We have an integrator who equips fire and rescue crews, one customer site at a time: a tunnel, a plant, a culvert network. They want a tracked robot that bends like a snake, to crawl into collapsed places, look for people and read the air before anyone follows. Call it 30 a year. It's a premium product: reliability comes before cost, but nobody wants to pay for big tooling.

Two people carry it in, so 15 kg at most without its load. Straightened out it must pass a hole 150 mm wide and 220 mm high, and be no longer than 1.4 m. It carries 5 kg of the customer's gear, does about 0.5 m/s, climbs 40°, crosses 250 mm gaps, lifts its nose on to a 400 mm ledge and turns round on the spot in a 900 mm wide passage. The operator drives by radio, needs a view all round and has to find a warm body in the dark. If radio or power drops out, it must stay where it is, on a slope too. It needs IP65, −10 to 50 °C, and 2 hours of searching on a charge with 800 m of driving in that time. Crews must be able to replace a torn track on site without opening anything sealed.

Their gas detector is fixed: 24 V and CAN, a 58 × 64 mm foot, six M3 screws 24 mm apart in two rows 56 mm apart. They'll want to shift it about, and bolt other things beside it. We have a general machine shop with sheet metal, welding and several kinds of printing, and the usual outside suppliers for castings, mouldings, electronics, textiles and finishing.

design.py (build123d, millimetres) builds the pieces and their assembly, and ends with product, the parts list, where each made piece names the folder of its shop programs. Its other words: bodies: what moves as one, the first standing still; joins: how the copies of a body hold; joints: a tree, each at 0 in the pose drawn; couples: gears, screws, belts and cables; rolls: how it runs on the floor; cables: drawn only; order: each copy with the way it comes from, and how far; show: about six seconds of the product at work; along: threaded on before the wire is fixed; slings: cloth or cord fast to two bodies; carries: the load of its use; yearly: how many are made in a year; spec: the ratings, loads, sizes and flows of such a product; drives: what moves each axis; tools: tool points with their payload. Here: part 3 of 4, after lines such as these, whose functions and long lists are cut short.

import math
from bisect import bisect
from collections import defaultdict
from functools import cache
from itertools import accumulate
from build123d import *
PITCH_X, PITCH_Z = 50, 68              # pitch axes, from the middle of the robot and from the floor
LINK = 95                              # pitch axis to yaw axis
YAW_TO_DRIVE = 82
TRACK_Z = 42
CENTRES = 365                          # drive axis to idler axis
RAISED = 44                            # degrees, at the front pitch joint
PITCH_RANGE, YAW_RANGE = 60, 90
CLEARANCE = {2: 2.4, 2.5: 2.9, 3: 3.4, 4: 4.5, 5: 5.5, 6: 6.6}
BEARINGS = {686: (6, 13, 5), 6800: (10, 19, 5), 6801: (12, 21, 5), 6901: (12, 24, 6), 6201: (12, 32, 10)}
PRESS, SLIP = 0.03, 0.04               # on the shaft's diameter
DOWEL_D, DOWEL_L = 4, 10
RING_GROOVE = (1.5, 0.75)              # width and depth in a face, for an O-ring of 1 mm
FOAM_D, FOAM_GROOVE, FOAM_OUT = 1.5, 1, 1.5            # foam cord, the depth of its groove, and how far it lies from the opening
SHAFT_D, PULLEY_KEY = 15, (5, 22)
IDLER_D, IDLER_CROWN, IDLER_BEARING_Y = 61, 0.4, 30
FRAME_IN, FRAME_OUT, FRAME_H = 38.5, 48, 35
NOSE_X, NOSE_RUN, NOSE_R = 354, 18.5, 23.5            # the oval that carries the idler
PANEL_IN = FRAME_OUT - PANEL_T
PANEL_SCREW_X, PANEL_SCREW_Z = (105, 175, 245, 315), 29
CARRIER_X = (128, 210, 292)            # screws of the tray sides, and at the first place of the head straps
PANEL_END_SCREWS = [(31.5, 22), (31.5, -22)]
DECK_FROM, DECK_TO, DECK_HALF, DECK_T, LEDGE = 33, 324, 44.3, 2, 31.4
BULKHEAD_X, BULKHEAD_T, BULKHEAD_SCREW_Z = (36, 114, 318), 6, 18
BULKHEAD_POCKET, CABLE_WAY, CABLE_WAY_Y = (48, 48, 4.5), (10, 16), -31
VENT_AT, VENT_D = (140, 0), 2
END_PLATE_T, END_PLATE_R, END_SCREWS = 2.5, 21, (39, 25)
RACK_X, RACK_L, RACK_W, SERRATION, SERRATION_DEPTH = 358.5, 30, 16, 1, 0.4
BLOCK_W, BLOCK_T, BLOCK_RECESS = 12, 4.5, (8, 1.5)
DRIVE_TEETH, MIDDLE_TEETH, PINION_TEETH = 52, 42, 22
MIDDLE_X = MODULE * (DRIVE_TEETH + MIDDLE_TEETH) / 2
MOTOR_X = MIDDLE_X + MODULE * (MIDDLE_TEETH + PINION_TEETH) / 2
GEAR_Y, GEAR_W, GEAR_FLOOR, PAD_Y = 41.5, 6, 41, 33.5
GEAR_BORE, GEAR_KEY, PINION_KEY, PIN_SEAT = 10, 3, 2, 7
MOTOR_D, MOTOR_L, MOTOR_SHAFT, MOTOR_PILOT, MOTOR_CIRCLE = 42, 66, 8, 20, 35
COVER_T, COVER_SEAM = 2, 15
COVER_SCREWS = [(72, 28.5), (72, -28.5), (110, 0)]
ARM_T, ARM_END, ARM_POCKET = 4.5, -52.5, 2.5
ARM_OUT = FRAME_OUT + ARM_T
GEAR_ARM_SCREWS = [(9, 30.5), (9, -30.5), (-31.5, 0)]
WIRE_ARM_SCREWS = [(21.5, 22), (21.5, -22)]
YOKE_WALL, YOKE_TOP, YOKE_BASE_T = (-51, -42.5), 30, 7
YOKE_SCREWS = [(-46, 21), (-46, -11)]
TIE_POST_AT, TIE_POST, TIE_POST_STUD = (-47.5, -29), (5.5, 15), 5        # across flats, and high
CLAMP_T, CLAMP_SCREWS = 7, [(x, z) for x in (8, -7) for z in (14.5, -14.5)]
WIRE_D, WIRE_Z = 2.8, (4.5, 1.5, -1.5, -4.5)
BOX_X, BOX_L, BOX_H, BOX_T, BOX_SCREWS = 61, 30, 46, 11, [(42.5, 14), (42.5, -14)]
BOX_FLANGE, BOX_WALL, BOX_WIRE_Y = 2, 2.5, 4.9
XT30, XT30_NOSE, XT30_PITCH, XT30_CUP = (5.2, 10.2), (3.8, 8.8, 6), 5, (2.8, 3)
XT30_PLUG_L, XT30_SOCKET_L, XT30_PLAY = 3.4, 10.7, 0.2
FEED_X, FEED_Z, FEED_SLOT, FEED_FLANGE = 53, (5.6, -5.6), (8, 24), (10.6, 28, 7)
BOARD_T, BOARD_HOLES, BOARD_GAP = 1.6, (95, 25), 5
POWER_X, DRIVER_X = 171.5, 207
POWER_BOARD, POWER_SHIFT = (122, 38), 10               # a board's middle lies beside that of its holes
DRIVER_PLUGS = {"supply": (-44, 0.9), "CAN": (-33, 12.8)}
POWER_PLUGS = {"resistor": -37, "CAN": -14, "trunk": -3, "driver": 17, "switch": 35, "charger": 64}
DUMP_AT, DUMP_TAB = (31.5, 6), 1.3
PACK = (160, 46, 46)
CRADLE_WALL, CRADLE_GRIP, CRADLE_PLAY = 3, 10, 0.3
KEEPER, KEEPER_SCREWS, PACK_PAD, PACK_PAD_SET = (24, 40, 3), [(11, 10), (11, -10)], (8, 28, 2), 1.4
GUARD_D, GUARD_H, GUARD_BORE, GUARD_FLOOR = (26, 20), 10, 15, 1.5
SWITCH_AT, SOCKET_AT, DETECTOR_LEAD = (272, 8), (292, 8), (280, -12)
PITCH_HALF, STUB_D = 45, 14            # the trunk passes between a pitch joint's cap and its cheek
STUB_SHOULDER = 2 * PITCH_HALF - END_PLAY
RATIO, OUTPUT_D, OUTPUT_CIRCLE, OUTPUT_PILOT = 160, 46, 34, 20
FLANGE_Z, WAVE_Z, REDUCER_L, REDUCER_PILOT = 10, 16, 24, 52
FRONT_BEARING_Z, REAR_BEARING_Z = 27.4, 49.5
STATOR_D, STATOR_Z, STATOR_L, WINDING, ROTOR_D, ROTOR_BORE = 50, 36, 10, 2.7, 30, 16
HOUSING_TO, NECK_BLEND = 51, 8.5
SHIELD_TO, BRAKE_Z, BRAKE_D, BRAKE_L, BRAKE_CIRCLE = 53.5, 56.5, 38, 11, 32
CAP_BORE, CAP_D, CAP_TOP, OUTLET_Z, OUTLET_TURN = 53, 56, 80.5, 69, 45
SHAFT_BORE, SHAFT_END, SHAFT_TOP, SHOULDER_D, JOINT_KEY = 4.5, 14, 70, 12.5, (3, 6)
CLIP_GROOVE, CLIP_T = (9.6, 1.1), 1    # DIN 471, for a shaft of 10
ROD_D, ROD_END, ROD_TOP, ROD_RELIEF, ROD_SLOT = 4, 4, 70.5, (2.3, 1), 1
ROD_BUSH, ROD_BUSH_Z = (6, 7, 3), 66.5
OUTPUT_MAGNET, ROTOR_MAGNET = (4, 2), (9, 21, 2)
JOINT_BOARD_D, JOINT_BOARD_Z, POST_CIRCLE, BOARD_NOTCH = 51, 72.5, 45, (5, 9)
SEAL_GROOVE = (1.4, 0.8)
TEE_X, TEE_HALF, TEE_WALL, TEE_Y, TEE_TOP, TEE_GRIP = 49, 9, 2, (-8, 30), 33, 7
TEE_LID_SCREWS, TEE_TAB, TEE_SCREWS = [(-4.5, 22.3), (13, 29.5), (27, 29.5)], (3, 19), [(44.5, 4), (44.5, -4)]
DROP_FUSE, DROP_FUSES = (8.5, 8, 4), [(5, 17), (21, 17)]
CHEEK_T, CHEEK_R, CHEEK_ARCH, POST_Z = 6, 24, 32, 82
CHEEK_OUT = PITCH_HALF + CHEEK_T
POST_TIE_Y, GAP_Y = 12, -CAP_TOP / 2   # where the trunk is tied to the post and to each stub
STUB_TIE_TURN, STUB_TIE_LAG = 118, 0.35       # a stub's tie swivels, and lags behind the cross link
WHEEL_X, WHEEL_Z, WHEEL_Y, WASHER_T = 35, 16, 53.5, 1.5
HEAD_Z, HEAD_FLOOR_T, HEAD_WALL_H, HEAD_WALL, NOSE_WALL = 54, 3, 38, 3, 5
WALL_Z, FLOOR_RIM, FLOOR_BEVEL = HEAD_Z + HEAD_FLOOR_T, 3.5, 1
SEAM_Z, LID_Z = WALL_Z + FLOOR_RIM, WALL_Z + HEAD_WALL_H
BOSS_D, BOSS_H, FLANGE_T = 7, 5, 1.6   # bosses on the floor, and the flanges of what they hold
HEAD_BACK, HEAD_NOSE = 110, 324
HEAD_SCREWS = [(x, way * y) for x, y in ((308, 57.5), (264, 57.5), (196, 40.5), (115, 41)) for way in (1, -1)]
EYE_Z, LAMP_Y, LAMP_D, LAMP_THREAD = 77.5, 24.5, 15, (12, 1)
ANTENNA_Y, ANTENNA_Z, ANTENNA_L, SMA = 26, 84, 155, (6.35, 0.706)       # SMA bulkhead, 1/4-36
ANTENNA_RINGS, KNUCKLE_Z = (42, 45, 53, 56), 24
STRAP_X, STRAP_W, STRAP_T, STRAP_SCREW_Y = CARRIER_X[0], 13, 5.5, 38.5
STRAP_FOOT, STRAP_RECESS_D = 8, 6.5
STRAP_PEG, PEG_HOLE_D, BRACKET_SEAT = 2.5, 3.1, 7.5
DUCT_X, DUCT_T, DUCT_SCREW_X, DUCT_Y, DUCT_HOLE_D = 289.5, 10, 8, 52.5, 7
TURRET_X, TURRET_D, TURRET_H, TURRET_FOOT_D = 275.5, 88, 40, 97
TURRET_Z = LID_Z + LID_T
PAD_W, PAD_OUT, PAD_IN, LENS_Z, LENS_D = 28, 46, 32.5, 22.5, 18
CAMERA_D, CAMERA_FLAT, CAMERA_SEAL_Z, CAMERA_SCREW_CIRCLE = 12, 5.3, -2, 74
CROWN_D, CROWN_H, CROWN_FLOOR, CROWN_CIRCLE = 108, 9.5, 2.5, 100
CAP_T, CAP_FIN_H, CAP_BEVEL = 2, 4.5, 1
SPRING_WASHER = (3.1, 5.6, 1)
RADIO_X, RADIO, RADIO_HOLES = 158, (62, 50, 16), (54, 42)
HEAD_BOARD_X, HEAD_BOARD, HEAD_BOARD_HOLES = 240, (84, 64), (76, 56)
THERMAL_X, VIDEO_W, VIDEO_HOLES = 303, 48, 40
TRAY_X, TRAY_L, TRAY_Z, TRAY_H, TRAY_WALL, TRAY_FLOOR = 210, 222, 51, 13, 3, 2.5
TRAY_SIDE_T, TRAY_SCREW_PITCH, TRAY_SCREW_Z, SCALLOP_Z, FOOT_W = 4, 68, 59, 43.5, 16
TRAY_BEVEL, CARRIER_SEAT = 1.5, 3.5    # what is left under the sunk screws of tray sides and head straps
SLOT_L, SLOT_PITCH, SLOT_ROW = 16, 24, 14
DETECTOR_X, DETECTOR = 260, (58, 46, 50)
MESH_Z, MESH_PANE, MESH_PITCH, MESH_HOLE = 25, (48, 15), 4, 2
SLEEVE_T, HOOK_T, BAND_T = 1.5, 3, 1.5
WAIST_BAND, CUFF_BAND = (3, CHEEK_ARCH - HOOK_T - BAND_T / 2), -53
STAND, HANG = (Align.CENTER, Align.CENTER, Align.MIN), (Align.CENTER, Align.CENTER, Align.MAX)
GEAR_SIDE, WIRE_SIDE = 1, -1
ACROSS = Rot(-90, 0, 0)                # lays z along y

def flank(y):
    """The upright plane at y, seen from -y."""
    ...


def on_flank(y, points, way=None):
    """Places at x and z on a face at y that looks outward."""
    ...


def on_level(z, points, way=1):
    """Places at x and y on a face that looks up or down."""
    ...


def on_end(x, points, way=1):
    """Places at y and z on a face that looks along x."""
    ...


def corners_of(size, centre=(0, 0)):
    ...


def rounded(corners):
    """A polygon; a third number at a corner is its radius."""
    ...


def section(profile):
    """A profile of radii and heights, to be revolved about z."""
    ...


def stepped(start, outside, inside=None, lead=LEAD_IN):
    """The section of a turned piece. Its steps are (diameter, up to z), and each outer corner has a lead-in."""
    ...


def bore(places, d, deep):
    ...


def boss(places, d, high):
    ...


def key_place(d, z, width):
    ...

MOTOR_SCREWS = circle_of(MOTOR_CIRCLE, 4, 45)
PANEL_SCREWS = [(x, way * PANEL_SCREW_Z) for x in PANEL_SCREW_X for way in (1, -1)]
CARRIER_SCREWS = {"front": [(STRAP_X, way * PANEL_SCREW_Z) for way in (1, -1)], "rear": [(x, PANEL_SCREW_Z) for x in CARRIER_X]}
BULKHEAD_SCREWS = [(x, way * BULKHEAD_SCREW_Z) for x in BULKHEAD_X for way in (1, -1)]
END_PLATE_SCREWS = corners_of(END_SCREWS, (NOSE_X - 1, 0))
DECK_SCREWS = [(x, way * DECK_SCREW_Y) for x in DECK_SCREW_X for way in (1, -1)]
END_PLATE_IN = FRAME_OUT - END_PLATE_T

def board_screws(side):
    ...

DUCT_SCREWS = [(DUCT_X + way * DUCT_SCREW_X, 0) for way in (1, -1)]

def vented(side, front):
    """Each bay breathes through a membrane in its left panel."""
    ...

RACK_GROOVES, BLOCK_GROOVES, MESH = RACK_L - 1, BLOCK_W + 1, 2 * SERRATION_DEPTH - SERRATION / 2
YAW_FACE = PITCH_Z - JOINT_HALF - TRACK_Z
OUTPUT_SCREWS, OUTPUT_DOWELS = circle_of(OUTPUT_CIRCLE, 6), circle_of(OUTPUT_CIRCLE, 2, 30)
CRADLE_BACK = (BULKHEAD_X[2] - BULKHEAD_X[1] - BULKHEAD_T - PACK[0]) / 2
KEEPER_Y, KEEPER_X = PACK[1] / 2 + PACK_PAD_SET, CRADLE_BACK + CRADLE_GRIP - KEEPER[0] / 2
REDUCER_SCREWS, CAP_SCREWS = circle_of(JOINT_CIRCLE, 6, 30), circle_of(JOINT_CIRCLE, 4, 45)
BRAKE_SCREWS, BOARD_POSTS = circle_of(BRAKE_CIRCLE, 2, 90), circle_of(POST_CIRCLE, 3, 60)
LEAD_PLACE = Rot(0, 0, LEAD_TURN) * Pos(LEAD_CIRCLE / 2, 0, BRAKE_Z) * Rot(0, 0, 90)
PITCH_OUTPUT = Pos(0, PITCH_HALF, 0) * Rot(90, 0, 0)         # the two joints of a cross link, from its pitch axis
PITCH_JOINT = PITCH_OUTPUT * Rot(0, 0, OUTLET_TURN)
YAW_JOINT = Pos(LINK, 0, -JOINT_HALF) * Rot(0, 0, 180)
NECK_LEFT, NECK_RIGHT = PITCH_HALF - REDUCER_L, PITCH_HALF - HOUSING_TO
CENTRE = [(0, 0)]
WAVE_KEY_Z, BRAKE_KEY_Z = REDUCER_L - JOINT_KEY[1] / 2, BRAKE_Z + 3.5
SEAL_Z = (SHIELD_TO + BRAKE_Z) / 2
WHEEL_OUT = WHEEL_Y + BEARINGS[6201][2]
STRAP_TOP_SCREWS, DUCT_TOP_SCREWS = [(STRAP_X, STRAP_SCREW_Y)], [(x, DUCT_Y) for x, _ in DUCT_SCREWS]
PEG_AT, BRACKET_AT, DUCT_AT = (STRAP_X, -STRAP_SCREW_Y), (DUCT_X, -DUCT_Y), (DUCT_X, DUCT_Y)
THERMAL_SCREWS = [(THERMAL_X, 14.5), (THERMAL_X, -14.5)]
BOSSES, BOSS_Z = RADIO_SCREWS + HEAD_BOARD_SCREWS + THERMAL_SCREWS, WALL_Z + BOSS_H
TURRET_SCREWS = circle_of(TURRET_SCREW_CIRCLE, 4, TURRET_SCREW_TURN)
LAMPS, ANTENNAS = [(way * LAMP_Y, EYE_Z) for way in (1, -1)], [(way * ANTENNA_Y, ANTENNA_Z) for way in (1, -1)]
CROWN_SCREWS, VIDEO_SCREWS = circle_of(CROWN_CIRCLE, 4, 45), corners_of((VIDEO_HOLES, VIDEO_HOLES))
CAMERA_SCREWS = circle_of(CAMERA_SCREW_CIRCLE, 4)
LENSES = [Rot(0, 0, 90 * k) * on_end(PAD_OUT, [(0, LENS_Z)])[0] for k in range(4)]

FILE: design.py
def make_radio():
    """On a flange, which leads its heat to the floor."""
    with BuildPart() as radio:
        Box(*RADIO[:2], FLANGE_T, align=STAND)
        fillet(radio.edges().filter_by(Axis.Z), 2)
        Box(RADIO[0], RADIO_HOLES[1] - 8, RADIO[2], align=STAND)
        bore(on_level(FLANGE_T, corners_of(RADIO_HOLES)), CLEARANCE[3], FLANGE_T)
    return radio.part


def make_thermal_camera():
    eye = EYE_Z - BOSS_Z
    with BuildPart() as camera:
        Box(14, 37, FLANGE_T, align=STAND)
        Box(14, 21, eye + 10.5, align=STAND)
        boss(on_end(7, [(0, eye)]), 13, HEAD_NOSE - NOSE_WALL - THERMAL_X - 7.5)
        bore(on_level(FLANGE_T, [(0, y) for _, y in THERMAL_SCREWS]), CLEARANCE[3], FLANGE_T)
    return camera.part


def make_lamp():
    """Bezel, reflector and LED."""
    r = LAMP_D / 2
    with BuildPart() as lamp:
        revolve(section([(0, -16), (6, -16), (6, 0), (r, 0), (r, 1.6, 0.5), (r - 2, 1.6), (2, -2.5), (1.5, -2.5), (1.5, -1, 1.2), (0, -1)]), Axis.Z)
    return lamp.part


def make_camera():
    """A wide-angle camera in a plain barrel. The flat is square to its sensor, and a set screw on it holds the sensor upright."""
    barrel, (wide, deep) = CAMERA_D - SLIP, SEAL_GROOVE
    with BuildPart() as camera:
        revolve(stepped(-19, [(barrel, CAMERA_SEAL_Z - wide / 2), (CAMERA_D - 2 * deep, CAMERA_SEAL_Z + wide / 2), (barrel, 0), (16, 3)], [(0, 1), (12.4, 3)], lead=0.1), Axis.Z)
        with Locations((-CAMERA_FLAT, 0, CAMERA_SCREW_CIRCLE / 2 - PAD_OUT + 3)):
            Box(2, CAMERA_D, 4, align=(Align.MAX, Align.CENTER, Align.CENTER), mode=Mode.SUBTRACT)
    return camera.part


def make_lens():
    with BuildPart() as lens:
        with BuildSketch(Plane.XZ):
            with BuildLine():
                Polyline((0, 2), (0, 0), (6.1, 0), (6.1, 0.6))
                RadiusArc((6.1, 0.6), (0, 2), -14)
            make_face()
        revolve(axis=Axis.Z)
    return lens.part


def make_video_module():
    high = CROWN_H - CROWN_FLOOR
    with BuildPart() as module:
        Box(VIDEO_W, VIDEO_W, 2, align=STAND)
        Box(VIDEO_W - 16, VIDEO_W - 4, high, align=STAND)
        bore(on_level(2, VIDEO_SCREWS), CLEARANCE[2.5], 2)
    return module.part


def make_antenna_socket():
    with BuildPart() as socket:
        with BuildSketch():
            RegularPolygon(4, 6, major_radius=False)
        extrude(amount=-2)
        Cylinder(2, 7, align=HANG)
        Cylinder(SMA[0] / 2, 9, align=STAND)
    return socket.part


def make_antenna():
    """Nut, knuckle and tapered whip."""
    end, rings = ANTENNA_L, [spot for z in ANTENNA_RINGS for spot in ((6.5, z - 0.5), (6.1, z), (6.5, z + 0.5))]
    with BuildPart() as antenna:
        revolve(section([(SMA[0] / 2, 0), (6, 0), (6, 18), (5.5, 18.5), (6.5, 19), *rings, (5, 110), (4.4, 112), (3.6, end, 3), (0, end), (0, 7), (SMA[0] / 2, 7)]), Axis.Z)
        with Locations((-5.5, 0, KNUCKLE_Z)):
            Box(4, 4.5, 11, mode=Mode.SUBTRACT)
        for way in (1, -1):
            bore(on_flank(way * 6.5, [(0, KNUCKLE_Z)]), 3, 0.7)
    return antenna.part


# ================================================================ tray and gas detector
TRAY_SCREWS = [((k - 1.5) * TRAY_SCREW_PITCH, TRAY_SCREW_Z) for k in range(4)]
DETECTOR_SCREWS = [(k * SLOT_PITCH, way * 2 * SLOT_ROW) for k in (-1, 0, 1) for way in (1, -1)]
TRAY_SLOTS = [(DETECTOR_X - TRAY_X + (k + row % 2 / 2) * SLOT_PITCH, row * SLOT_ROW) for row in range(-2, 3) for k in range(-6, 3 - row % 2)]


def make_tray():
    with BuildPart() as tray:
        with BuildSketch(Plane.XY.offset(TRAY_Z)):
            Rectangle(TRAY_L, 2 * FRAME_OUT)
            with Locations(*TRAY_SLOTS):
                SlotOverall(SLOT_L, CLEARANCE[3], mode=Mode.SUBTRACT)
        extrude(amount=TRAY_H)
        with BuildSketch(Plane.XY.offset(TRAY_Z + TRAY_FLOOR)):
            RectangleRounded(TRAY_L - 2 * TRAY_WALL, 2 * (FRAME_OUT - TRAY_WALL), 2.2)
        extrude(amount=TRAY_H, mode=Mode.SUBTRACT)
        for way in (1, -1):
            bore(on_flank(way * FRAME_OUT, TRAY_SCREWS), CLEARANCE[3], TRAY_WALL)
    return tray.part


def make_tray_side():
    """Scalloped between its three feet, which stand between the heads of the panel's screws."""
    feet, end = [x - TRAY_X for x in CARRIER_X], TRAY_L / 2
    foot = [(-FOOT_W, SCALLOP_Z), (0, PANEL_SCREW_Z - 9), (FOOT_W, SCALLOP_Z)]
    with BuildPart() as side:
        with BuildSketch():
            add(rounded([(-end, TRAY_Z + TRAY_H), (-end, SCALLOP_Z, 5), *[(at + x, z, 5) for at in feet for x, z in foot], (end, SCALLOP_Z, 5), (end, TRAY_Z + TRAY_H)]))
        extrude(amount=TRAY_SIDE_T)
        chamfer(side.edges().group_by(Axis.Z)[-1], TRAY_BEVEL)
        bore(on_level(TRAY_SIDE_T, TRAY_SCREWS + [(x, PANEL_SCREW_Z) for x in feet]), CLEARANCE[3], TRAY_SIDE_T)
        bore(on_level(TRAY_SIDE_T, [(x, PANEL_SCREW_Z) for x in feet]), STRAP_RECESS_D, TRAY_SIDE_T - CARRIER_SEAT)
    return side.part


def make_gas_detector():
    """On its flange, with a mesh over the sensors and a service socket on each flank, and bumpers at the top corners."""
    long, wide, high = DETECTOR
    with BuildPart() as detector:
        with BuildSketch():
            RectangleRounded(long, 4 * SLOT_ROW + 8, 3)
        extrude(amount=3)
        with BuildSketch():
            Rectangle(long, wide)
            chamfer(vertices(), 2.5)
        extrude(amount=high)
        with BuildSketch(Plane.XY.offset(high)):
            Rectangle(long - 22, wide)
            Rectangle(long, wide - 18)
            Rectangle(long - 6, wide - 6)
        extrude(amount=-2, mode=Mode.SUBTRACT)
        for way in (1, -1):
            with BuildSketch(flank(way * wide / 2)):
                with Locations((0, MESH_Z)):
                    RectangleRounded(*MESH_PANE, 1.5)
                with Locations((0, high - 7)):
                    SlotOverall(9, 3.2)
                    SlotOverall(6, 0.8, mode=Mode.SUBTRACT)
            extrude(amount=way * 1.5, mode=Mode.SUBTRACT)
            with BuildSketch(flank(way * (wide / 2 - 1.5))):
                with Locations((0, MESH_Z)), GridLocations(MESH_PITCH, MESH_PITCH, 11, 3):
                    Rectangle(MESH_HOLE, MESH_HOLE, rotation=45)
                with Locations((0, MESH_Z)), GridLocations(MESH_PITCH, MESH_PITCH, 10, 2):
                    Rectangle(MESH_HOLE, MESH_HOLE, rotation=45)
            extrude(amount=way, mode=Mode.SUBTRACT)
            with BuildSketch(flank(way * wide / 2)):
                edge, low = MESH_PANE[0] / 2, MESH_Z + MESH_PANE[1] / 2 + 1
                add(rounded([(-edge, low), (edge, low), (edge, low + 5), (-edge, low + 1)]))
            extrude(amount=way * 0.7, mode=Mode.SUBTRACT)
        with BuildSketch(Plane.YZ.offset(-long / 2)):
            with Locations((0, 19)):
                RectangleRounded(28, 16, 1)
        extrude(amount=0.6, mode=Mode.SUBTRACT)
        bore(on_level(3, DETECTOR_SCREWS), CLEARANCE[3], 3)
    return detector.part


# ================================================================ where each copy goes, and in what order
X, Y, Z = Vector(1, 0, 0), Vector(0, 1, 0), Vector(0, 0, 1)
HERE, ABOUT, OVER = Location(), Rot(0, 0, 180), Rot(180, 0, 0)
HALVES = {"front": HERE, "rear": ABOUT}
LINKS = {end: half * Pos(PITCH_X, 0, PITCH_Z) * Rot(0, -RAISED * (end == "front"), 0) for end, half in HALVES.items()}
TRACKS = {end: link * Pos(LINK + YAW_TO_DRIVE, 0, TRACK_Z - PITCH_Z) for end, link in LINKS.items()}
places, bodies = defaultdict(list), defaultdict(list, centre=[])
joins, joints, couples, drives, cables, slings = [], [], [], [], [], []


def copies(name, piece):
    return [at * piece for at in places[name]]


def point(frame, *at):
    return [round(v, 3) for v in (frame * Pos(*at)).position]


def heading(frame, way):
    return [round(v, 5) for v in ((frame * Pos(way)).position - frame.position).normalized()]


class Bench:
    """Assembly steps, in one frame and on one body."""

    def __init__(self, name, frame, body):
        self.name, self.frame, self.body, self.steps = name, frame, body, []

    def copy(self, piece, at=HERE, body=None):
        places[piece].append(self.frame * at)
        bodies[body or self.body].append(name := f"{piece}-{len(places[piece])}")
        return name

    def step(self, names, way, travel):
        self.steps.append({"put": names, "from": heading(self.frame, way), "travel": travel})
        return names

    def put(self, piece, at=HERE, way=Z, travel=30, body=None, **joined):
        name, = self.step([self.copy(piece, at, body)], way, travel)
        joins.extend([name, other, how] for how, other in joined.items())
        return name

    def each(self, piece, spots, travel=32, **joined):
        """Screws and the like, each along its own z."""
        names = self.step([self.copy(piece, at) for at in spots], Vector(heading(spots[0], Z)), travel)
        joins.extend([name, other, how] for name in names for how, other in joined.items())
        return names

    def tie(self, piece, at, *round_):
        """A cable tie, drawn tight round those copies."""
        self.steps.append({"put": [name := self.copy(piece, at)], "in_place": "tied"})
        joins.extend([name, other, "tie"] for other in round_)

    def ring(self, piece, face):
        """An O-ring of 1 mm, in the groove of that face."""
        self.each(piece, [face * Pos(0, 0, -RING_GROOVE[1] / 2)], 5)

    def cord(self, piece, face, way):
        """A foam cord, on the floor of its groove."""
        self.put(piece, Pos(way * (FOAM_D / 2 - FOAM_GROOVE)) * face, way, 5)

    def bearing(self, number, at, way, inner=None, outer=None):
        return self.step([self.copy(f"Bearing {number} inner", at, inner), self.copy(f"Bearing {number} outer", at, outer)], way, 45)

    def aside(self, name, frame=HERE, body=None):
        return Bench(f"{self.name} {name}", self.frame * frame, body or self.body)

    def bring(self, group, way, travel=100):
        self.steps.append({"group": group.name, "steps": group.steps})
        self.step(["@" + group.name], way, travel)


def join(how, *pairs):
    joins.extend([a, b, how] for a, b in pairs)


def seal(piece, *others):
    join("glue", *[(piece, other) for other in others])


def hinge(name, on, moves, frame, axis, span=None):
    joints.append({"name": name, "type": "hinge", "on": on, "moves": moves, "at": point(frame, 0, 0, 0), "axis": heading(frame, axis), **({"range": span} if span else {})})


def fit_board(door, piece, side):
    """A board on four soldered spacers, which are screwed to its panel under sealing washers."""
    card = door.aside(piece.lower(), on_flank(side * (PANEL_IN - BOARD_GAP), [(POWER_X if side == GEAR_SIDE else DRIVER_X, 0)], -side)[0])
    board = card.put(piece)
    card.each("Board spacer", on_level(0, corners_of(BOARD_HOLES), -1), solder=board)
    door.bring(card, -Y * side, 30)
    door.each("Sealing washer M3", on_flank(side * FRAME_OUT, board_screws(side)))
    door.each("Cap screw M3x8", on_flank(side * (FRAME_OUT + 0.5), board_screws(side)))


def fit_servo(bench, name, link, output_body, output_at, cap):
    """Motor, reducer, brake, encoders and driver, into one can of a cross link."""
    rotor_body = name + " rotor"
    front_inner, front_outer = bench.bearing(6800, Pos(0, 0, FRONT_BEARING_Z), Z, rotor_body)
    stator = bench.put("Stator", glue=link)
    armature = bench.aside("rotor", body=rotor_body)
    shaft = armature.put("Rotor shaft")
    rotor = armature.put("Rotor", Pos(0, 0, STATOR_Z - 0.5), travel=40, glue=shaft)
    armature.put("Rod bush", Pos(0, 0, ROD_BUSH_Z), press=shaft)
    bench.bring(armature, Z, 45)
    back = bench.aside("shield")
    shield = back.put("End shield")
    back.each("Shield bush", [LEAD_PLACE], glue=shield)
    rear_inner, rear_outer = back.bearing(6800, Pos(0, 0, REAR_BEARING_Z), -Z, rotor_body)
    back.ring("Can seal", on_level(HOUSING_TO, CENTRE, -1)[0])
    bench.bring(back, Z, 30)
    bench.put("Wave spacer", way=-Z, travel=15, body=rotor_body)
    for z in (WAVE_KEY_Z, BRAKE_KEY_Z):
        bench.put("Key 3x6", key_place(BEARINGS[6800][0], z, JOINT_KEY[0]), X, 3.5, rotor_body, glue=shaft)
    wave = bench.put("Wave generator", way=-Z, travel=12, body=rotor_body)
    bench.put("Circlip", Pos(0, 0, WAVE_Z - CLIP_T), -Z, 4, rotor_body)
    reducer = bench.aside("reducer")
    _, output = reducer.step([reducer.copy("Reducer case"), reducer.copy("Reducer output", output_at, output_body)], Z, 20)
    reducer.ring("Can seal", Pos(0, 0, REDUCER_L))
    bench.bring(reducer, -Z, 20)
    bench.each("Cap screw M3x25", on_level(5, REDUCER_SCREWS, -1))
    _, disc = bench.step([bench.copy("Brake"), bench.copy("Brake disc", body=rotor_body)], Z, 20)
    bench.each("Cap screw M2.5x12", on_level(BRAKE_Z + BRAKE_L - 4, BRAKE_SCREWS))
    bench.put("Rotor magnet", Pos(0, 0, SHAFT_TOP - ROTOR_MAGNET[2]), body=rotor_body, glue=shaft)
    rod = bench.put("Encoder rod", travel=70, body=output_body)
    bench.put("Output magnet", Pos(0, 0, ROD_TOP - OUTPUT_MAGNET[1]), body=output_body, glue=rod)
    bench.put("Cap seal", Pos(0, 0, SEAL_Z))
    bench.each("Board post", on_level(BRAKE_Z, BOARD_POSTS))
    bench.put("Joint driver", Pos(0, 0, JOINT_BOARD_Z))
    bench.each("Button screw M2.5x6", on_level(JOINT_BOARD_Z + BOARD_T, BOARD_POSTS))
    lid = bench.aside("cap")
    cover = lid.put(cap)
    if cap == "Pitch cap":
        stub_inner, _ = lid.bearing(6801, Pos(0, 0, STUB_SHOULDER), Z, outer=output_body)
        join("press", (stub_inner, cover))
    lid.put("Grommet", on_end(CAP_D / 2 - 0.1, [(0, OUTLET_Z)])[0], X, glue=cover)
    bench.bring(lid, Z, 30)
    bench.each("Cap screw M3x12", on_level(BRAKE_Z, CAP_SCREWS))
    join("press", (front_outer, link), (rear_outer, shield), (front_inner, shaft), (rear_inner, shaft), (wave, shaft))
    join("glue", (disc, shaft))
    hinge(rotor_body, bench.body, rotor_body, bench.frame, Z)
    couples.append({"follows": rotor_body, "drive": name, "ratio": -RATIO, "between": [wave, output], "unit": True})
    # 0.32 N m rated and 0.6 N m peak at the motor, through 160:1 at 67 %
    drives.append({"joint": name, "by": [stator, rotor], "rated": 34, "peak": 64, "speed": 30, "brake": True})
    x, y, _ = LEAD_PLACE.position
    cable(3, "black rubber", (bench.body, bench.frame), [((x, y, STATOR_Z + STATOR_L + WINDING), Z), ((x, y, JOINT_BOARD_Z), Z)])
    cable(1.6, "red plastic", (bench.body, bench.frame), [((-16, -4, BRAKE_Z + BRAKE_L), Z), ((-16, -4, JOINT_BOARD_Z), Z)])
    return cover


def stub_tie(end):
    """In its cross link's frame."""
    return Pos(0, GAP_Y, 0) * Rot(0, RAISED * (end == "front") * STUB_TIE_LAG - STUB_TIE_TURN, 0) * ACROSS


def fit_cross_link(end):
    bench = Bench(end + " link", LINKS[end], end + " link")
    link = bench.put("Cross link")
    level = (LINKS[end] * PITCH_JOINT).inverse() * HALVES[end] * Pos(PITCH_X, 0, PITCH_Z) * PITCH_OUTPUT
    pitch, yaw = bench.aside("pitch", PITCH_JOINT), bench.aside("yaw", YAW_JOINT)
    stub = fit_servo(pitch, end + " pitch", link, "centre", level, "Pitch cap")
    fit_servo(yaw, end + " yaw", link, end + " track", HERE, "Yaw cap")
    bench.steps += pitch.steps + yaw.steps
    splice = bench.aside("tee")
    splice.each("Drop fuse", [at * Rot(0, 0, 90) for at in on_end(TEE_X - TEE_HALF + TEE_WALL, DROP_FUSES)], glue=splice.put("Bus tee"))
    splice.put("Tee lid", way=X)
    splice.each("Tapping screw 2.9x16", on_end(TEE_X + TEE_HALF, TEE_LID_SCREWS))
    bench.bring(splice, Z, 30)
    bench.each("Cap screw M3x10", on_flank(NECK_LEFT + TEE_TAB[0], TEE_SCREWS))
    raised = RAISED * (end == "front")
    bench.tie("Stub tie", stub_tie(end), stub)
    hinge(end + " pitch", "centre", bench.body, bench.frame, -Y, [-PITCH_RANGE - raised, PITCH_RANGE - raised])
    hinge(end + " yaw", bench.body, end + " track", yaw.frame, Z, [-YAW_RANGE, YAW_RANGE])
    couples[-2]["ratio"] *= -1         # the pitch joint's output stands still, and its housing turns
    return bench


def fit_drive(bench, end, frame):
    """Motor, drive pulley and gears, on the gear frame."""
    pulley_body, middle_body, motor_body = (f"{end} {name}" for name in ("drive", "middle gear", "motor"))
    motor_at, middle_at, gears = Pos(MOTOR_X, 0, 0) * ACROSS, Pos(MIDDLE_X, 0, 0) * ACROSS, Pos(0, 0, GEAR_Y)
    inner, outer = bench.bearing(6901, ACROSS * Pos(0, 0, PAD_Y), -Y, pulley_body)
    pin = bench.put("Gear pin", middle_at, Y, press=frame)
    motor, spindle = bench.step([bench.copy("Gearmotor", motor_at * Pos(0, 0, PAD_Y)), bench.copy("Gearmotor shaft", motor_at * Pos(0, 0, PAD_Y), motor_body)], -Y, 30)
    bench.each("Sunk screw M3x12", on_flank(GEAR_FLOOR, [(MOTOR_X + x, z) for x, z in MOTOR_SCREWS]))
    drum = bench.aside("pulley", ACROSS, pulley_body)
    shaft = drum.put("Drive shaft")
    drum.put("Key 5x22", key_place(SHAFT_D, 0, PULLEY_KEY[0]), X)
    pulley = drum.put("Drive pulley", way=-Z, travel=85)
    drum.put("Pulley collar", way=-Z, travel=35)
    far_inner, _ = drum.bearing(6901, OVER * Pos(0, 0, FRAME_IN), -Z, outer=bench.body)
    bench.bring(drum, -Y, 30)
    wall = bench.put("End bulkhead", Pos(BULKHEAD_X[0], 0, 0), -Y, 90)
    bench.each("Sunk screw M3x10", on_flank(GEAR_FLOOR, BULKHEAD_SCREWS[:2]))
    bench.put("Key 3x6", ACROSS * key_place(GEAR_BORE, GEAR_Y + GEAR_W / 2, GEAR_KEY), Y, body=pulley_body, glue=shaft)
    bench.put("Key 2x6", motor_at * key_place(MOTOR_SHAFT, GEAR_Y + GEAR_W / 2, PINION_KEY), Y, body=motor_body, glue=spindle)
    gear = bench.put("Drive gear", ACROSS * gears, Y, body=pulley_body, glue=shaft)
    pinion = bench.put("Pinion", motor_at * gears, Y, body=motor_body, glue=spindle)
    wheel = bench.aside("middle gear", middle_at * gears, middle_body)
    middle = wheel.put("Middle gear", Rot(0, 0, 180 / MIDDLE_TEETH))
    small_inner, small_outer = wheel.bearing(686, Pos(0, 0, GEAR_W - BEARINGS[686][2]), Z, bench.body)
    bench.bring(wheel, Y, 30)
    join("press", (outer, frame), (inner, shaft), (far_inner, shaft), (small_inner, pin), (small_outer, middle))
    forward = Y if end == "front" else -Y
    for body, x in ((pulley_body, 0), (middle_body, MIDDLE_X), (motor_body, MOTOR_X)):
        hinge(body, bench.body, body, bench.frame * Pos(x, 0 if x == 0 else GEAR_Y + GEAR_W / 2, 0), forward)
    couples.append({"follows": middle_body, "drive": pulley_body, "ratio": -DRIVE_TEETH / MIDDLE_TEETH, "between": [middle, gear]})
    couples.append({"follows": motor_body, "drive": middle_body, "ratio": -MIDDLE_TEETH / PINION_TEETH, "between": [pinion, middle]})
    # 1.4 N m at 480 rpm from the gearmotor, through 52:22: 203 rpm, and 0.68 m/s on the belt (0.61 at the pack's mean voltage)
    # its brake holds 6.4 N m at the pulley; 18.7 kg on 45 degrees ask 3.0 of the lower unit's, and 4.1 when one belt bears alone
    drives.append({"joint": pulley_body, "by": [motor, spindle], "rated": 3.1, "peak": 5.5, "speed": 1218, "brake": True})
    return pulley, wall


CRADLES = [Pos(BULKHEAD_X[1] + BULKHEAD_T / 2, 0, 0), Pos(BULKHEAD_X[2] - BULKHEAD_T / 2, 0, 0) * Rot(0, 180, 0)]


def fit_bay(bench, end):
    """The bulkheads at both ends of the bay; in the rear unit each carries a cradle."""
    walls = []
    for piece, cradle in zip(("Middle bulkhead", "End bulkhead"), CRADLES):
        group = bench.aside(piece.lower(), cradle)
        walls.append(wall := group.put(piece, Pos(-BULKHEAD_T / 2, 0, 0)))
        if piece == "Middle bulkhead":
            group.each("Bulkhead bush", on_end(-BULKHEAD_T, [(CABLE_WAY_Y, 0)], -1), glue=wall)
        if piece == "Middle bulkhead" and end == "rear":
            group.each("Braking resistor", on_end(0, [DUMP_AT]))
            group.each("Cap screw M3x6", on_end(DUMP_TAB, [DUMP_AT]))
        if end == "rear":
            group.put("Battery cradle", way=X, glue=wall)
        bench.bring(group, -Y)
    bench.each("Sunk screw M3x14", on_flank(PANEL_IN, BULKHEAD_SCREWS[2:]))
    return walls


def fit_battery(bench):
    """The pack goes in and comes out through the gear frame's window."""
    bench.put("Battery", Pos((BULKHEAD_X[1] + BULKHEAD_X[2]) / 2, 0, 0), Y, 75)
    for number, cradle in enumerate(CRADLES, 1):
        shut = bench.aside(f"keeper {number}", cradle)
        keeper, = shut.each("Battery keeper", on_flank(KEEPER_Y, [(KEEPER_X, 0)]))
        shut.put("Battery pad", on_flank(KEEPER_Y, [(CRADLE_BACK + CRADLE_GRIP / 2, 0)])[0], -Y, glue=keeper)
        bench.bring(shut, Y, 30)
        bench.each("Tapping screw 2.9x9.5", [cradle * at for at in on_flank(KEEPER_Y + KEEPER[2], KEEPER_SCREWS)])


def fit_idler(bench, end):
    roller = bench.aside("idler", Pos(CENTRES, 0, 0) * ACROSS)
    idler = roller.put("Idler", body=end + " idler")
    rings = [roller.bearing(6901, Pos(0, 0, IDLER_BEARING_Y), Z, outer=end + " idler")]
    axle = roller.put("Idler axle", way=-Z, travel=90)
    rings.append(roller.bearing(6901, OVER * Pos(0, 0, IDLER_BEARING_Y), -Z, outer=end + " idler"))
    join("press", *[pair for inner, outer in rings for pair in ((inner, axle), (outer, idler))])
    bench.bring(roller, -Y)
    hinge(end + " idler", bench.body, end + " idler", roller.frame, Z if end == "front" else -Z)
    return idler


def idler_bed(side, x, lift=0):
    return on_flank(side * (END_PLATE_IN + lift), [(x, 0)])[0]


def fit_side(bench, end, side):
    """End plate, and the panel with its board and fittings. The wire side is shut first, and its leads are plugged in through the gear frame's window.
    The leads of the gear panel have 60 mm to spare, and are plugged in while it is held off."""
    out, name = Y * side, "gear" if side == GEAR_SIDE else "wire"
    bench.put("End plate", idler_bed(side, NOSE_X), out)
    bench.each("Cross screw M3x8", on_flank(side * FRAME_OUT, END_PLATE_SCREWS))
    for cord in ["Bay cord"] + ["Motor cord"] * (side == WIRE_SIDE):
        bench.cord(cord, flank(side * PANEL_IN).location, out)
    door = bench.aside(name + " panel")
    panel = door.put(f"{end.title()} {name} panel")
    if vented(side, end == "front"):
        door.each("Vent", on_flank(side * PANEL_IN, [VENT_AT], -side), glue=panel)
    if side == WIRE_SIDE:
        fit_board(door, "Track driver", side)
        block, = door.each("Feed-through", on_flank(-PANEL_IN, [(FEED_X, 0)], 1), glue=panel)
        door.each("Trunk socket", on_flank(-FRAME_OUT, [(FEED_X, z) for z in FEED_Z]), glue=block)
    if end == "rear" and side == GEAR_SIDE:
        fit_battery(bench)
        fit_board(door, "Power board", side)
    if end == "rear" and side == WIRE_SIDE:
        door.each("Switch guard", on_flank(-FRAME_OUT, [SWITCH_AT]), glue=panel)
        for piece, spot, under in (("Main switch", SWITCH_AT, GUARD_FLOOR), ("Charging socket", SOCKET_AT, 0)):
            door.each(piece, on_flank(-FRAME_OUT - under, [spot]))
            door.each(piece + " nut", on_flank(-PANEL_IN, [spot], 1))
        door.each("Socket cap", on_flank(-FRAME_OUT - 2, [SOCKET_AT]), press="Charging socket-1")
        door.each("Grommet", on_flank(-FRAME_OUT, [DETECTOR_LEAD]), glue=panel)
    if end == "front" and side == GEAR_SIDE:
        seal(door.put("Head duct", Pos(DUCT_X, 0, 0) * ABOUT, out), panel)
        door.each("Tapping screw 2.9x9.5", on_flank(PANEL_IN, DUCT_SCREWS, -1))
    if end == "front" and side == WIRE_SIDE:
        door.each("Cap screw M3x8", on_flank(-FRAME_OUT, DUCT_SCREWS))
        door.each("Sealing washer M3", on_flank(-PANEL_IN, DUCT_SCREWS, 1))
        door.each("Lock nut M3", on_flank(0.5 - PANEL_IN, DUCT_SCREWS, 1))
    bench.bring(door, out, 40)
    bench.each("Cap screw M3x8", on_flank(side * FRAME_OUT, PANEL_SCREWS + PANEL_END_SCREWS * (side == WIRE_SIDE)))


def fit_carriers(bench, end, side):
    """What bears the head or the tray on one side. The wire side's strap is lifted into place, so that its peg enters the head's floor."""
    out, flip = Y * side, HERE if side == WIRE_SIDE else ABOUT
    if end == "rear":
        bench.put("Tray side", Pos(TRAY_X, 0, 0) * flip * Pos(0, -FRAME_OUT, 0) * Rot(90, 0, 0), out)
    elif side == GEAR_SIDE:
        bench.put("Head strap", Pos(STRAP_X, 0, 0) * flip, out)
    else:
        strap = bench.aside("strap")
        strap.put("Head strap", Pos(STRAP_X, 0, 0))
        strap.each("Set screw M3x10", on_level(HEAD_Z + STRAP_PEG, [PEG_AT]))
        bench.steps += [{"group": strap.name, "steps": strap.steps},
                        {"put": ["@" + strap.name], "path": [[far * v for v in heading(bench.frame, way)] for far, way in ((STRAP_PEG + 0.5, -Z), (30, out))]}]
        bench.put("Head bracket", Pos(DUCT_X, 0, 0), out)
        bench.each("Cap screw M3x12", on_level(HEAD_Z - BRACKET_SEAT, [BRACKET_AT], -1), 80)
    bench.each("Cap screw M3x10", on_flank(side * (FRAME_OUT + CARRIER_SEAT), CARRIER_SCREWS[end]))


def fit_yoke(bench, frame):
    """On the gear arm alone."""
    cover = bench.put("Gear cover", Pos(0, FRAME_OUT, 0) * ACROSS, Y)
    bench.each("Button screw M4x10", on_flank(FRAME_OUT + COVER_T, COVER_SCREWS))
    bench.put("Gear arm", way=Y)
    bench.each("Button screw M4x12", on_flank(ARM_OUT, GEAR_ARM_SCREWS))
    seal(frame, cover)
    fork = bench.aside("yoke")
    yoke = fork.put("Yoke")
    fork.each("Dowel", on_level(YAW_FACE - DOWEL_L / 2, [(x - YAW_TO_DRIVE, y) for x, y in OUTPUT_DOWELS]), press=yoke)
    bench.bring(fork, -X, 30)
    bench.each("Sunk screw M5x16", on_flank(ARM_OUT, YOKE_SCREWS))

def fit_track(end):
    """The belt goes on late, over the wire side, and comes off the same way with the unit on the spine and all sealed rooms shut. Undo the sleeve's cuff, and take off
    side box, wire clamp and wire arm, and on that side the head's two brackets, or the tray side and the detector's plug; then draw the idler in 13 mm.
    The belt's guide is 909 long inside, and the way round frames, pulley and idler 904.5."""
    bench = Bench(end + " track", TRACKS[end], end + " track")
    frame = bench.put("Gear frame")
    pulley, wall = fit_drive(bench, end, frame)
    walls, decks = [wall, *fit_bay(bench, end)], []
    idler = fit_idler(bench, end)
    for way, turn in ((1, HERE), (-1, OVER)):
        decks.append(bench.put("Deck", turn, Z * way))
        bench.each("Button screw M2.5x8", on_level(way * (LEDGE + DECK_T), [spot for spot in DECK_SCREWS if spot[1] > 0], way))
    wire_frame = bench.put("Wire frame", way=-Y)
    for piece in walls + decks:
        seal(piece, frame, wire_frame, *decks * (piece in walls))
    bench.each("Sunk screw M3x14", on_flank(-PANEL_IN, BULKHEAD_SCREWS))
    for way in (1, -1):
        bench.each("Button screw M2.5x8", on_level(way * (LEDGE + DECK_T), [spot for spot in DECK_SCREWS if spot[1] < 0], way))
    for side in (WIRE_SIDE, GEAR_SIDE):
        fit_side(bench, end, side)
    fit_yoke(bench, frame)
    fit_carriers(bench, end, GEAR_SIDE)
    (fit_head if end == "front" else fit_tray)(bench)
    belt = bench.put("Belt", way=-Y, travel=100)
    couples.append({"follows": end + " idler", "drive": end + " drive", "between": [idler, pulley], "belt": belt})
    for side in (WIRE_SIDE, GEAR_SIDE):
        bench.put("Serrated plate", idler_bed(side, RACK_X), Y * side)
        bench.put("Serrated block", idler_bed(side, CENTRES, END_PLATE_T - MESH), Y * side)
        bench.each("Cap screw M4x16", [idler_bed(side, CENTRES, END_PLATE_T - MESH + BLOCK_T - BLOCK_RECESS[1])])
    fit_carriers(bench, end, WIRE_SIDE)
    if end == "rear":
        bolt_tray(bench, WIRE_SIDE)
    bench.put("Wire arm", way=-Y)
    bench.each("Button screw M4x12", on_flank(-ARM_OUT, WIRE_ARM_SCREWS))
    bench.each("Sunk screw M5x16", on_flank(-ARM_OUT, YOKE_SCREWS))
    return bench


def fit_trunk(bench):
    """Once a unit is on the spine, the trunk is tied to a post on its yoke, clamped on its wire arm, and plugged into its panel."""
    post, = bench.each("Tie post", on_level(YOKE_TOP, [TIE_POST_AT]))
    for z in (4, 11):
        bench.tie("Yoke tie", Pos(*TIE_POST_AT, YOKE_TOP + z) * ABOUT, post)
    bench.each("Wire clamp", on_flank(ARM_POCKET - ARM_OUT, CENTRE))
    bench.each("Cap screw M2.5x16", on_flank(ARM_POCKET - ARM_OUT - CLAMP_T, CLAMP_SCREWS))
    plug = bench.aside("plug", on_flank(-FRAME_OUT, [(BOX_X, 0)])[0])
    box = plug.put("Side box")
    joins.extend([name, box, "glue"] for name in plug.step([plug.copy("Trunk plug", Pos(FEED_X - BOX_X, z, 0)) for z in FEED_Z], -Z, 20))
    plug.cord("Feed cord", HERE, -Z)
    bench.bring(plug, -Y, 20)
    bench.each("Button screw M2.5x8", on_flank(-FRAME_OUT - BOX_FLANGE, BOX_SCREWS))


def screw_down(bench, screw, z, spots):
    """Each screw stands on a spring washer and a plain one."""
    for piece, up in (("Washer M3", 0), ("Spring washer M3", 0.5), (screw, 0.5 + SPRING_WASHER[2])):
        bench.each(piece, on_level(z + up, spots))


def fit_turret(bench):
    top = bench.aside("lid")
    top.put("Head lid")
    tower = top.aside("turret", Pos(TURRET_X, 0, TURRET_Z))
    tower.put("Turret")
    for lens in LENSES:
        eye = tower.aside(f"camera {len(places['Camera']) + 1}", lens * Pos(0, 0, -3))
        eye.put("Lens", Pos(0, 0, 1), glue=eye.put("Camera"))
        eye.put("Camera seal", Pos(0, 0, CAMERA_SEAL_Z), -Z)
        tower.bring(eye, Vector(heading(lens, Z)), 25)
    tower.each("Set screw M3x10", on_level(LENS_Z + CAMERA_FLAT + 10, CAMERA_SCREWS), 15)
    crown = Pos(0, 0, TURRET_H)
    for z, way in ((TURRET_H, 1), (0, -1)):
        tower.ring("Turret seal", on_level(z, CENTRE, way)[0])
    tower.put("Turret crown", crown)
    tower.each("Cap screw M3x8", on_level(TURRET_H + CROWN_FLOOR, TURRET_SCREWS))
    tower.put("Video module", crown * Pos(0, 0, CROWN_FLOOR))
    tower.each("Button screw M2.5x6", on_level(TURRET_H + CROWN_FLOOR + 2, VIDEO_SCREWS))
    tower.ring("Crown seal", crown * Pos(0, 0, CROWN_H))
    tower.put("Turret cap", crown * Pos(0, 0, CROWN_H))
    screw_down(tower, "Cap screw M3x8", TURRET_H + CROWN_H + CAP_T, CROWN_SCREWS)
    top.bring(tower, Z, 20)
    top.each("Cap screw M3x8", on_level(LID_Z, [(TURRET_X + x, y) for x, y in TURRET_SCREWS], -1))
    bench.cord("Head cord", Pos(0, 0, LID_Z), Z)
    bench.bring(top, Z, 20)
    screw_down(bench, "Cap screw M3x10", TURRET_Z, HEAD_SCREWS)


def fit_head(bench):
    head = bench.aside("head")
    floor = head.put("Head floor")
    head.each("Floor grommet", on_level(WALL_Z, [DUCT_AT]), glue=floor)
    for piece, x in (("Radio", RADIO_X), ("Head board", HEAD_BOARD_X), ("Thermal camera", THERMAL_X)):
        head.put(piece, Pos(x, 0, BOSS_Z))
    head.each("Cap screw M3x6", on_level(BOSS_Z + FLANGE_T, BOSSES))
    walls = head.aside("walls")
    housing = walls.put("Head housing")
    walls.each("Lamp", on_end(HEAD_NOSE - 1, LAMPS))
    walls.each("Thermal window", on_end(HEAD_NOSE - 2.5, [(0, EYE_Z)]), glue=housing)
    walls.step([walls.copy("Antenna socket", at) for at in on_end(HEAD_BACK + HEAD_WALL, ANTENNAS, -1)], X, 12)
    walls.cord("Head cord", Pos(0, 0, SEAM_Z), -Z)
    head.bring(walls, Z, 45)
    head.each("Sunk screw M3x14", on_level(HEAD_Z, HEAD_SCREWS, -1))
    bench.bring(head, Z, 30)
    seal(floor, "Head duct-1")
    bench.each("Sealing washer M3", on_level(WALL_Z, STRAP_TOP_SCREWS + DUCT_TOP_SCREWS), 45)
    bench.each("Cap screw M3x10", on_level(WALL_Z + 0.5, STRAP_TOP_SCREWS), 45)
    bench.each("Tapping screw 2.9x9.5", on_level(WALL_Z + 0.5, DUCT_TOP_SCREWS), 45)
    fit_turret(bench)
    bench.each("Antenna", on_end(HEAD_BACK, ANTENNAS, -1), 12)


def fit_tray(bench):
    load = bench.aside("tray", Pos(TRAY_X, 0, 0))
    screws = [(x + DETECTOR_X - TRAY_X, y) for x, y in DETECTOR_SCREWS]
    load.put("Tray")
    load.put("Gas detector", Pos(DETECTOR_X - TRAY_X, 0, TRAY_Z + TRAY_FLOOR))
    load.each("Cap screw M3x10", on_level(TRAY_Z + TRAY_FLOOR + 3, screws))
    load.each("Lock nut M3", on_level(TRAY_Z, screws, -1))
    bench.bring(load, Z, 30)
    bolt_tray(bench, GEAR_SIDE)


def bolt_tray(bench, side):
    spots = [(TRAY_X + x, z) for x, z in TRAY_SCREWS]
    bench.each("Cap screw M3x12", on_flank(side * (FRAME_OUT + TRAY_SIDE_T), spots))
    bench.each("Lock nut M3", on_flank(side * (FRAME_OUT - TRAY_WALL), spots, -side), 8)


def fit_wheels(bench):
    """Four sealed bearings, which carry the spine on level ground."""
    for end in HALVES:
        for side, name in ((1, "left"), (-1, "right")):
            body, x = f"{end} {name} wheel", WHEEL_X if end == "front" else -WHEEL_X
            at = lambda y, way=None: on_flank(side * y, [(x, WHEEL_Z)], way)[0]
            bench.each("Wheel spacer", [at(CHEEK_OUT)])
            bench.step([bench.copy("Wheel hub", at(WHEEL_Y)), bench.copy("Wheel", at(WHEEL_Y), body),
                        bench.copy("Wheel seal", at(WHEEL_Y + 1, -side), body), bench.copy("Wheel seal", at(WHEEL_OUT - 1), body)], Y * side, 20)
            bench.each("Wheel washer", [at(WHEEL_OUT)])
            bench.each("Sunk screw M6x16", [at(WHEEL_OUT + WASHER_T)])
            hinge(body, "centre", body, Pos(x, side * (WHEEL_Y + WHEEL_OUT) / 2, WHEEL_Z), Y)
    return bench.steps


def fit_sleeve(bench, cheeks):
    """Halves, hems and straps are sewn flat on the bench. The sleeve is then laid over the spine and its straps are closed; those of waist and cuffs hook on to pads under the cheeks and yokes.
    Each cuff is a loose loop round a yoke, so that it swivels, and draws back over the yaw joint on the outside of a bend."""
    cover, sole = bench.aside("sleeve"), YAW_FACE - YOKE_BASE_T

    def sew_on(piece, at, body, *others):
        cover.steps.append({"put": [name := cover.copy(piece, at, body)], "in_place": "tied"})
        join("sew", *[(name, other) for other in others])

    halves = {end: cover.put(f"{end.title()} sleeve", way=way, body=end + " link") for end, way in zip(HALVES, (X, -X))}
    pads = [bench.each("Hook pad", on_level(CHEEK_ARCH, [(WAIST_BAND[0], side * (PITCH_HALF + CHEEK_T / 2))], -1), glue=cheek)[0] for side, cheek in cheeks.items()]
    sew_on("Waist band", Pos(WAIST_BAND[0], 0, WAIST_BAND[1]), "centre", *halves.values(), *pads)
    for number, (end, half) in enumerate(HALVES.items(), 1):
        pad = bench.put("Hook pad", TRACKS[end] * on_level(sole, [(CUFF_BAND, 0)], -1)[0], -Vector(heading(TRACKS[end], Z)), body=end + " track", glue=f"Yoke-{number}")
        sew_on("Cuff band", TRACKS[end] * Pos(CUFF_BAND, 0, sole - HOOK_T - BAND_T / 2) * half, end + " track", halves[end], pad)
        slings.append([halves[end], "centre", end + " track"])
    bench.steps += [{"group": cover.name, "steps": cover.steps}, {"put": ["@" + cover.name], "in_place": "tied"}]


def fit_robot():
    """Dowels, and all screws in metal, are set in medium threadlocker, which also seals the threads that are cut through a wall.
    A lead is drawn through its grommet before its crimped contacts are pushed into their plug."""
    bench = Bench("robot", HERE, "centre")
    links = {end: fit_cross_link(end) for end in HALVES}
    cheeks = {}
    for side, (end, half) in zip((1, -1), HALVES.items()):
        cheek = bench.aside(end + " cheek", half)
        cheeks[side] = cheek.put("Centre cheek")
        cheek.each("Dowel", on_flank(PITCH_HALF + DOWEL_L / 2, [(PITCH_X + x, PITCH_Z + z) for x, z in OUTPUT_DOWELS], -1), press=cheeks[side])
        cheek.bring(links[end], -Y)
        cheek.each("Sunk screw M4x12", on_flank(CHEEK_OUT, [(PITCH_X + x, PITCH_Z + z) for x, z in OUTPUT_SCREWS]))
        bench.bring(cheek, Y * side, 2 * WHEEL_OUT)
        if side == 1:
            post = bench.put("Centre post", Pos(0, 0, POST_Z) * ACROSS, -Y)
            for way in (1, -1):
                bench.tie("Post tie", Pos(0, way * POST_TIE_Y, POST_Z) * ACROSS * Rot(0, 0, 90), post)
            for way in (1, -1):
                bench.put("Wheel axle", Pos(way * WHEEL_X, 0, WHEEL_Z) * ACROSS, -Y)
        bench.each("Sunk screw M5x16", [half * at for at in on_flank(CHEEK_OUT, [(0, POST_Z)])])
    for end in HALVES:
        track = fit_track(end)
        bench.bring(track, -Vector(heading(track.frame, Z)), DOWEL_L / 2 + 1)
        track.steps = bench.steps
        track.each("Cap screw M4x14", on_level(YAW_FACE - YOKE_BASE_T, [(x - YAW_TO_DRIVE, y) for x, y in OUTPUT_SCREWS], -1))
        fit_trunk(track)
    bench.steps.extend(fit_wheels(bench.aside("wheels")))
    fit_sleeve(bench, cheeks)
    return bench.steps


# Rails
#   24 V bus: one 6S pack in the rear unit (18 to 25.2 V, 5 Ah, 25 A, 45 A peak, with protection and thermistor), by 2 x 4 mm2 through the power board's 30 A fuse,
#     shunt and solid-state switch, which the main switch closes; the bus rises in 6 ms, at 4.5 A. All drives at their rating take 17 A, and at their peak 29 A.
#     The power board reports the pack's voltage, current, charge and temperature by CAN, and above 27 V it loads the bus with the braking resistor (73 W).
#     The trunk (2 x 2.5 mm2 and a CAN pair; 13 A rated, 23 A at peak) feeds the spine and the front unit. All its plugs are XT30: on the power board, in both
#     side boxes, and on the front driver. A lead of 4 x 0.5 mm2 with a 10 A fuse feeds the rear driver (6 A a mm2 at peak).
#     Each track driver has an 8 A fuse at its inlet, and behind that one of 1 A for its brake and one of 2 A for the head or the gas detector.
#     Of the pack's 108 Wh, 2 h of sensing take 42, or 1 km takes 42; with all six brakes held open for 2 h (17 Wh), even both leave 7 for the spine's work.
#   3.3 V: a step-down converter on each driver and on the power board, 0.2 A. 5 V: the head board's converter, 3 A.
#   24 V for the gas detector: a converter on the rear driver that steps up and down, 0.25 A.
# Loads
#   Joint motors (2 A rated, 3.8 A peak): phase lead through the end shield to the joint driver, which a lead of 2 x 0.5 mm2 feeds through a 5 A fuse in the bus tee.
#   Joint brakes (shut without current): two-core lead to the joint driver. Both encoders are chips on that board, over their magnets.
#   Track motors (3.6 A rated, 6 A peak): one lead to the track driver, and another for their Hall sensors and brakes (shut without current).
#   All brakes have 12 V coils. Each driver measures the bus, and pulses the coil to 12 V for 0.2 s and then to 6 V (1.5 W on a joint, 1.25 W on a track).
#   Lamps, thermal camera, radio and video module: head board, fed by the head cable from the front driver. Cameras: video module.
#   Gas detector: lead to the rear driver, with a plug at the detector. Antennas: coaxial leads to the radio. The head board and the gas detector end the CAN bus.
#   Stop: the main switch cuts the whole bus, and all brakes shut. A stop command, or 0.5 s without radio, slows the motors and then drops the brakes.
#   Methane: at 10 % of its lower explosive limit, or without a reading, the power board opens its solid-state switch by itself.
#     After switching on it waits a minute at most for the first reading, as the detector hangs on the same bus, and keeps the drives still until then.
# Slack, on the trunk's middle line
#   Pitch: 315 from tee to tee, of which 60 degrees down at both joints take 307 and 60 up 262; it passes each axis at 11, and its loose cores bend at R18 or more.
#   Yaw: 121 from the tee to the yoke's post, of which the joint takes 69 to 115; it arches over the cap, and bends at R15 or more.
CORES = ["#c0282e plastic", "black plastic", "#6f9bd8 plastic", "#e0c22a plastic"]        # plus, minus, CAN high and CAN low
SQUARE, PAIR = [(1, 1), (-1, 1), (1, -1), (-1, -1)], [(1, 0), (-1, 0)]


def way_through(*runs):
    """Runs are a body with its frame, then points with their directions."""
    return [[body, point(frame, *at), heading(frame, Vector(way))] for (body, frame), spots in zip(runs[::2], runs[1::2]) for at, way in spots]


def cable(d, finish, *runs, then=()):
    cables.append({"d": d, "finish": finish, "through": way_through(*runs) + list(then)})


def abreast(d, pattern, across, *runs):
    """The ways of cores that lie side by side without a twist. Across is a direction in the first frame."""
    middle, ways = way_through(*runs), [[] for _ in pattern]
    across, last = Vector(heading(runs[0][1], across)), Vector(middle[0][2])
    for body, at, way in middle:
        across -= (last + Vector(way)) * across.dot(Vector(way)) / (1 + last.dot(Vector(way)))
        last = Vector(way)
        for core, (beside, over) in zip(ways, pattern):
            core.append([body, [round(v, 3) for v in Vector(at) + (across * beside + across.cross(last) * over) * d / 2], way])
    return ways


def lay_bay_cables(track, rear):
    """From the sockets the trunk passes under the motor. In the rear unit all that the power board feeds, save the braking resistor, crosses between the pack and the upper deck."""
    board, wall, over, edge = PANEL_IN - BOARD_GAP - BOARD_T, BULKHEAD_X[1], PACK[2] / 2 + 3, POWER_BOARD[1] / 2
    at = {name: POWER_X + x for name, x in POWER_PLUGS.items()}
    (inlet_x, inlet_z), (can_x, can_z) = ((DRIVER_X + x, -y) for x, y in DRIVER_PLUGS.values())
    cups, can = XT30_SOCKET_L + XT30_CUP[1] - FRAME_OUT, (can_x, 5 - board, can_z)
    inlet, contact = (Vector(inlet_x - back, 2.6 - board, inlet_z) for back in (22, 8))
    top = lambda name: [((at[name], board - 9.5, over), Y), ((at[name], board - 1.5, edge - 1), -Z)]
    supply = [((FEED_X, cups, FEED_Z[0]), Y), ((FEED_X, -20, -9), -Z), ((FEED_X + 13, -21, -26.5), X), ((MOTOR_X + 12, -26, -25.5), X + Z * 0.3 - Y * 0.3), ((wall, CABLE_WAY_Y, -4), X + Z * 0.5)]
    pair = [((FEED_X, cups, FEED_Z[1]), Y), ((FEED_X, -26, -14.5), -Z), ((FEED_X + 11, -28, -25), X - Y * 0.2), ((MOTOR_X + 13, -33, -22), X + Z * 0.45), ((wall, CABLE_WAY_Y, -9.3), X + Z * 0.3)]
    if rear:
        supply += [((152, -29.3, 10), X + Z * 0.6), ((at["trunk"] - 1, -17, over), Y + X * 0.2 + Z * 0.1), ((at["trunk"], board - 18, over), Y), ((at["trunk"], board - 3, over - 15), -Z),
                   ((at["trunk"], board - 3, -6), -Z)]
        pair += [((140, -28, -5), X + Z * 0.4), ((151, -25, 12), Z + X * 0.2), ((at["CAN"], -14, over), Y), *top("CAN")]
    else:
        pair += [((can_x - 18, -28, can_z), X), (can, X - Y)]
    for colour, (beside, _), way in zip(CORES, PAIR, abreast(WIRE_D, PAIR, Z, track, supply)):
        cable(WIRE_D, colour, then=way + way_through(track, [(spot + Z * beside * XT30_PITCH / 2, X) for spot in (inlet, contact) if not rear]))
    cable(2.2, CORES[2], track, pair)
    for d, z, way, plug in ((5, 3, [((wall + 30, -36, 12), X + Z * 0.45)], ((DRIVER_X - 36, 3 - board, 19), X)),
                            (2.5, 9.5, [((wall + 24, -35.5, 17), X + Z * 0.5), ((DRIVER_X - 36, -35, 24), X)], ((DRIVER_X - 18, 4 - board, 13), X - Z))):
        cable(d, "black rubber", track, [((MOTOR_X + math.sqrt(400 - z * z), CABLE_WAY_Y, z), X), ((wall + 4, CABLE_WAY_Y, z), X), *way, plug])
    if not rear:
        return
    lead = [(contact, -X), (inlet, -X), ((inlet.X - 9, -37, -10), -Z), ((inlet.X, -35, -19), X), ((can_x - 4, -29, -6), X + Z), ((at["driver"] - 2, -27, 16), Z), ((at["driver"], -17, over), Y), *top("driver")]
    for colour, way in zip(CORES[:2] * 2, abreast(1.6, SQUARE, Z, track, lead)):
        cable(1.6, colour, then=way)
    beside = at["driver"] + 4
    cable(2, CORES[2], track, [(can, X + Y), ((beside, -28, 6), Z), ((beside, -27, 16), Z), ((beside, -17, over), Y), ((beside, board - 9.5, over), Y), ((beside, board - 1.5, edge - 1), -Z)])
    for d, (x, z), y, up, to in ((2, SWITCH_AT, -31 - GUARD_FLOOR, 5, "switch"), (2.5, SOCKET_AT, -37, 3, "charger")):
        cable(d, "black plastic", track, [((x, y, z + up), Z), ((x - 16, -24, over), Y * 0.5 - X), ((at[to], 10, over), Y), *top(to)])
    end = POWER_X + POWER_SHIFT + POWER_BOARD[0] / 2
    for colour, z in zip(CORES, (-3.6, 3.6)):
        cable(3.5, colour, track, [((end + 38, PACK[1] / 2, z), Y - X), ((end + 8, board - 4, z), -X), ((end, board - 4, z), -X)])
    cable(1.6, "black plastic", track, [((end + 38, PACK[1] / 2, -10), Y - X), ((end, board - 2, -13.5), -X)])
    y, z = DUMP_AT
    cable(2.5, "red plastic", track, [((wall + 5.5, y, z - 12.4), -Z), ((wall + 5.5, y, -18), -Z), ((wall + 13.5, y + 2, -over), X + Y * 0.5), ((at["resistor"], board - 1.5, 1 - edge), Z)])
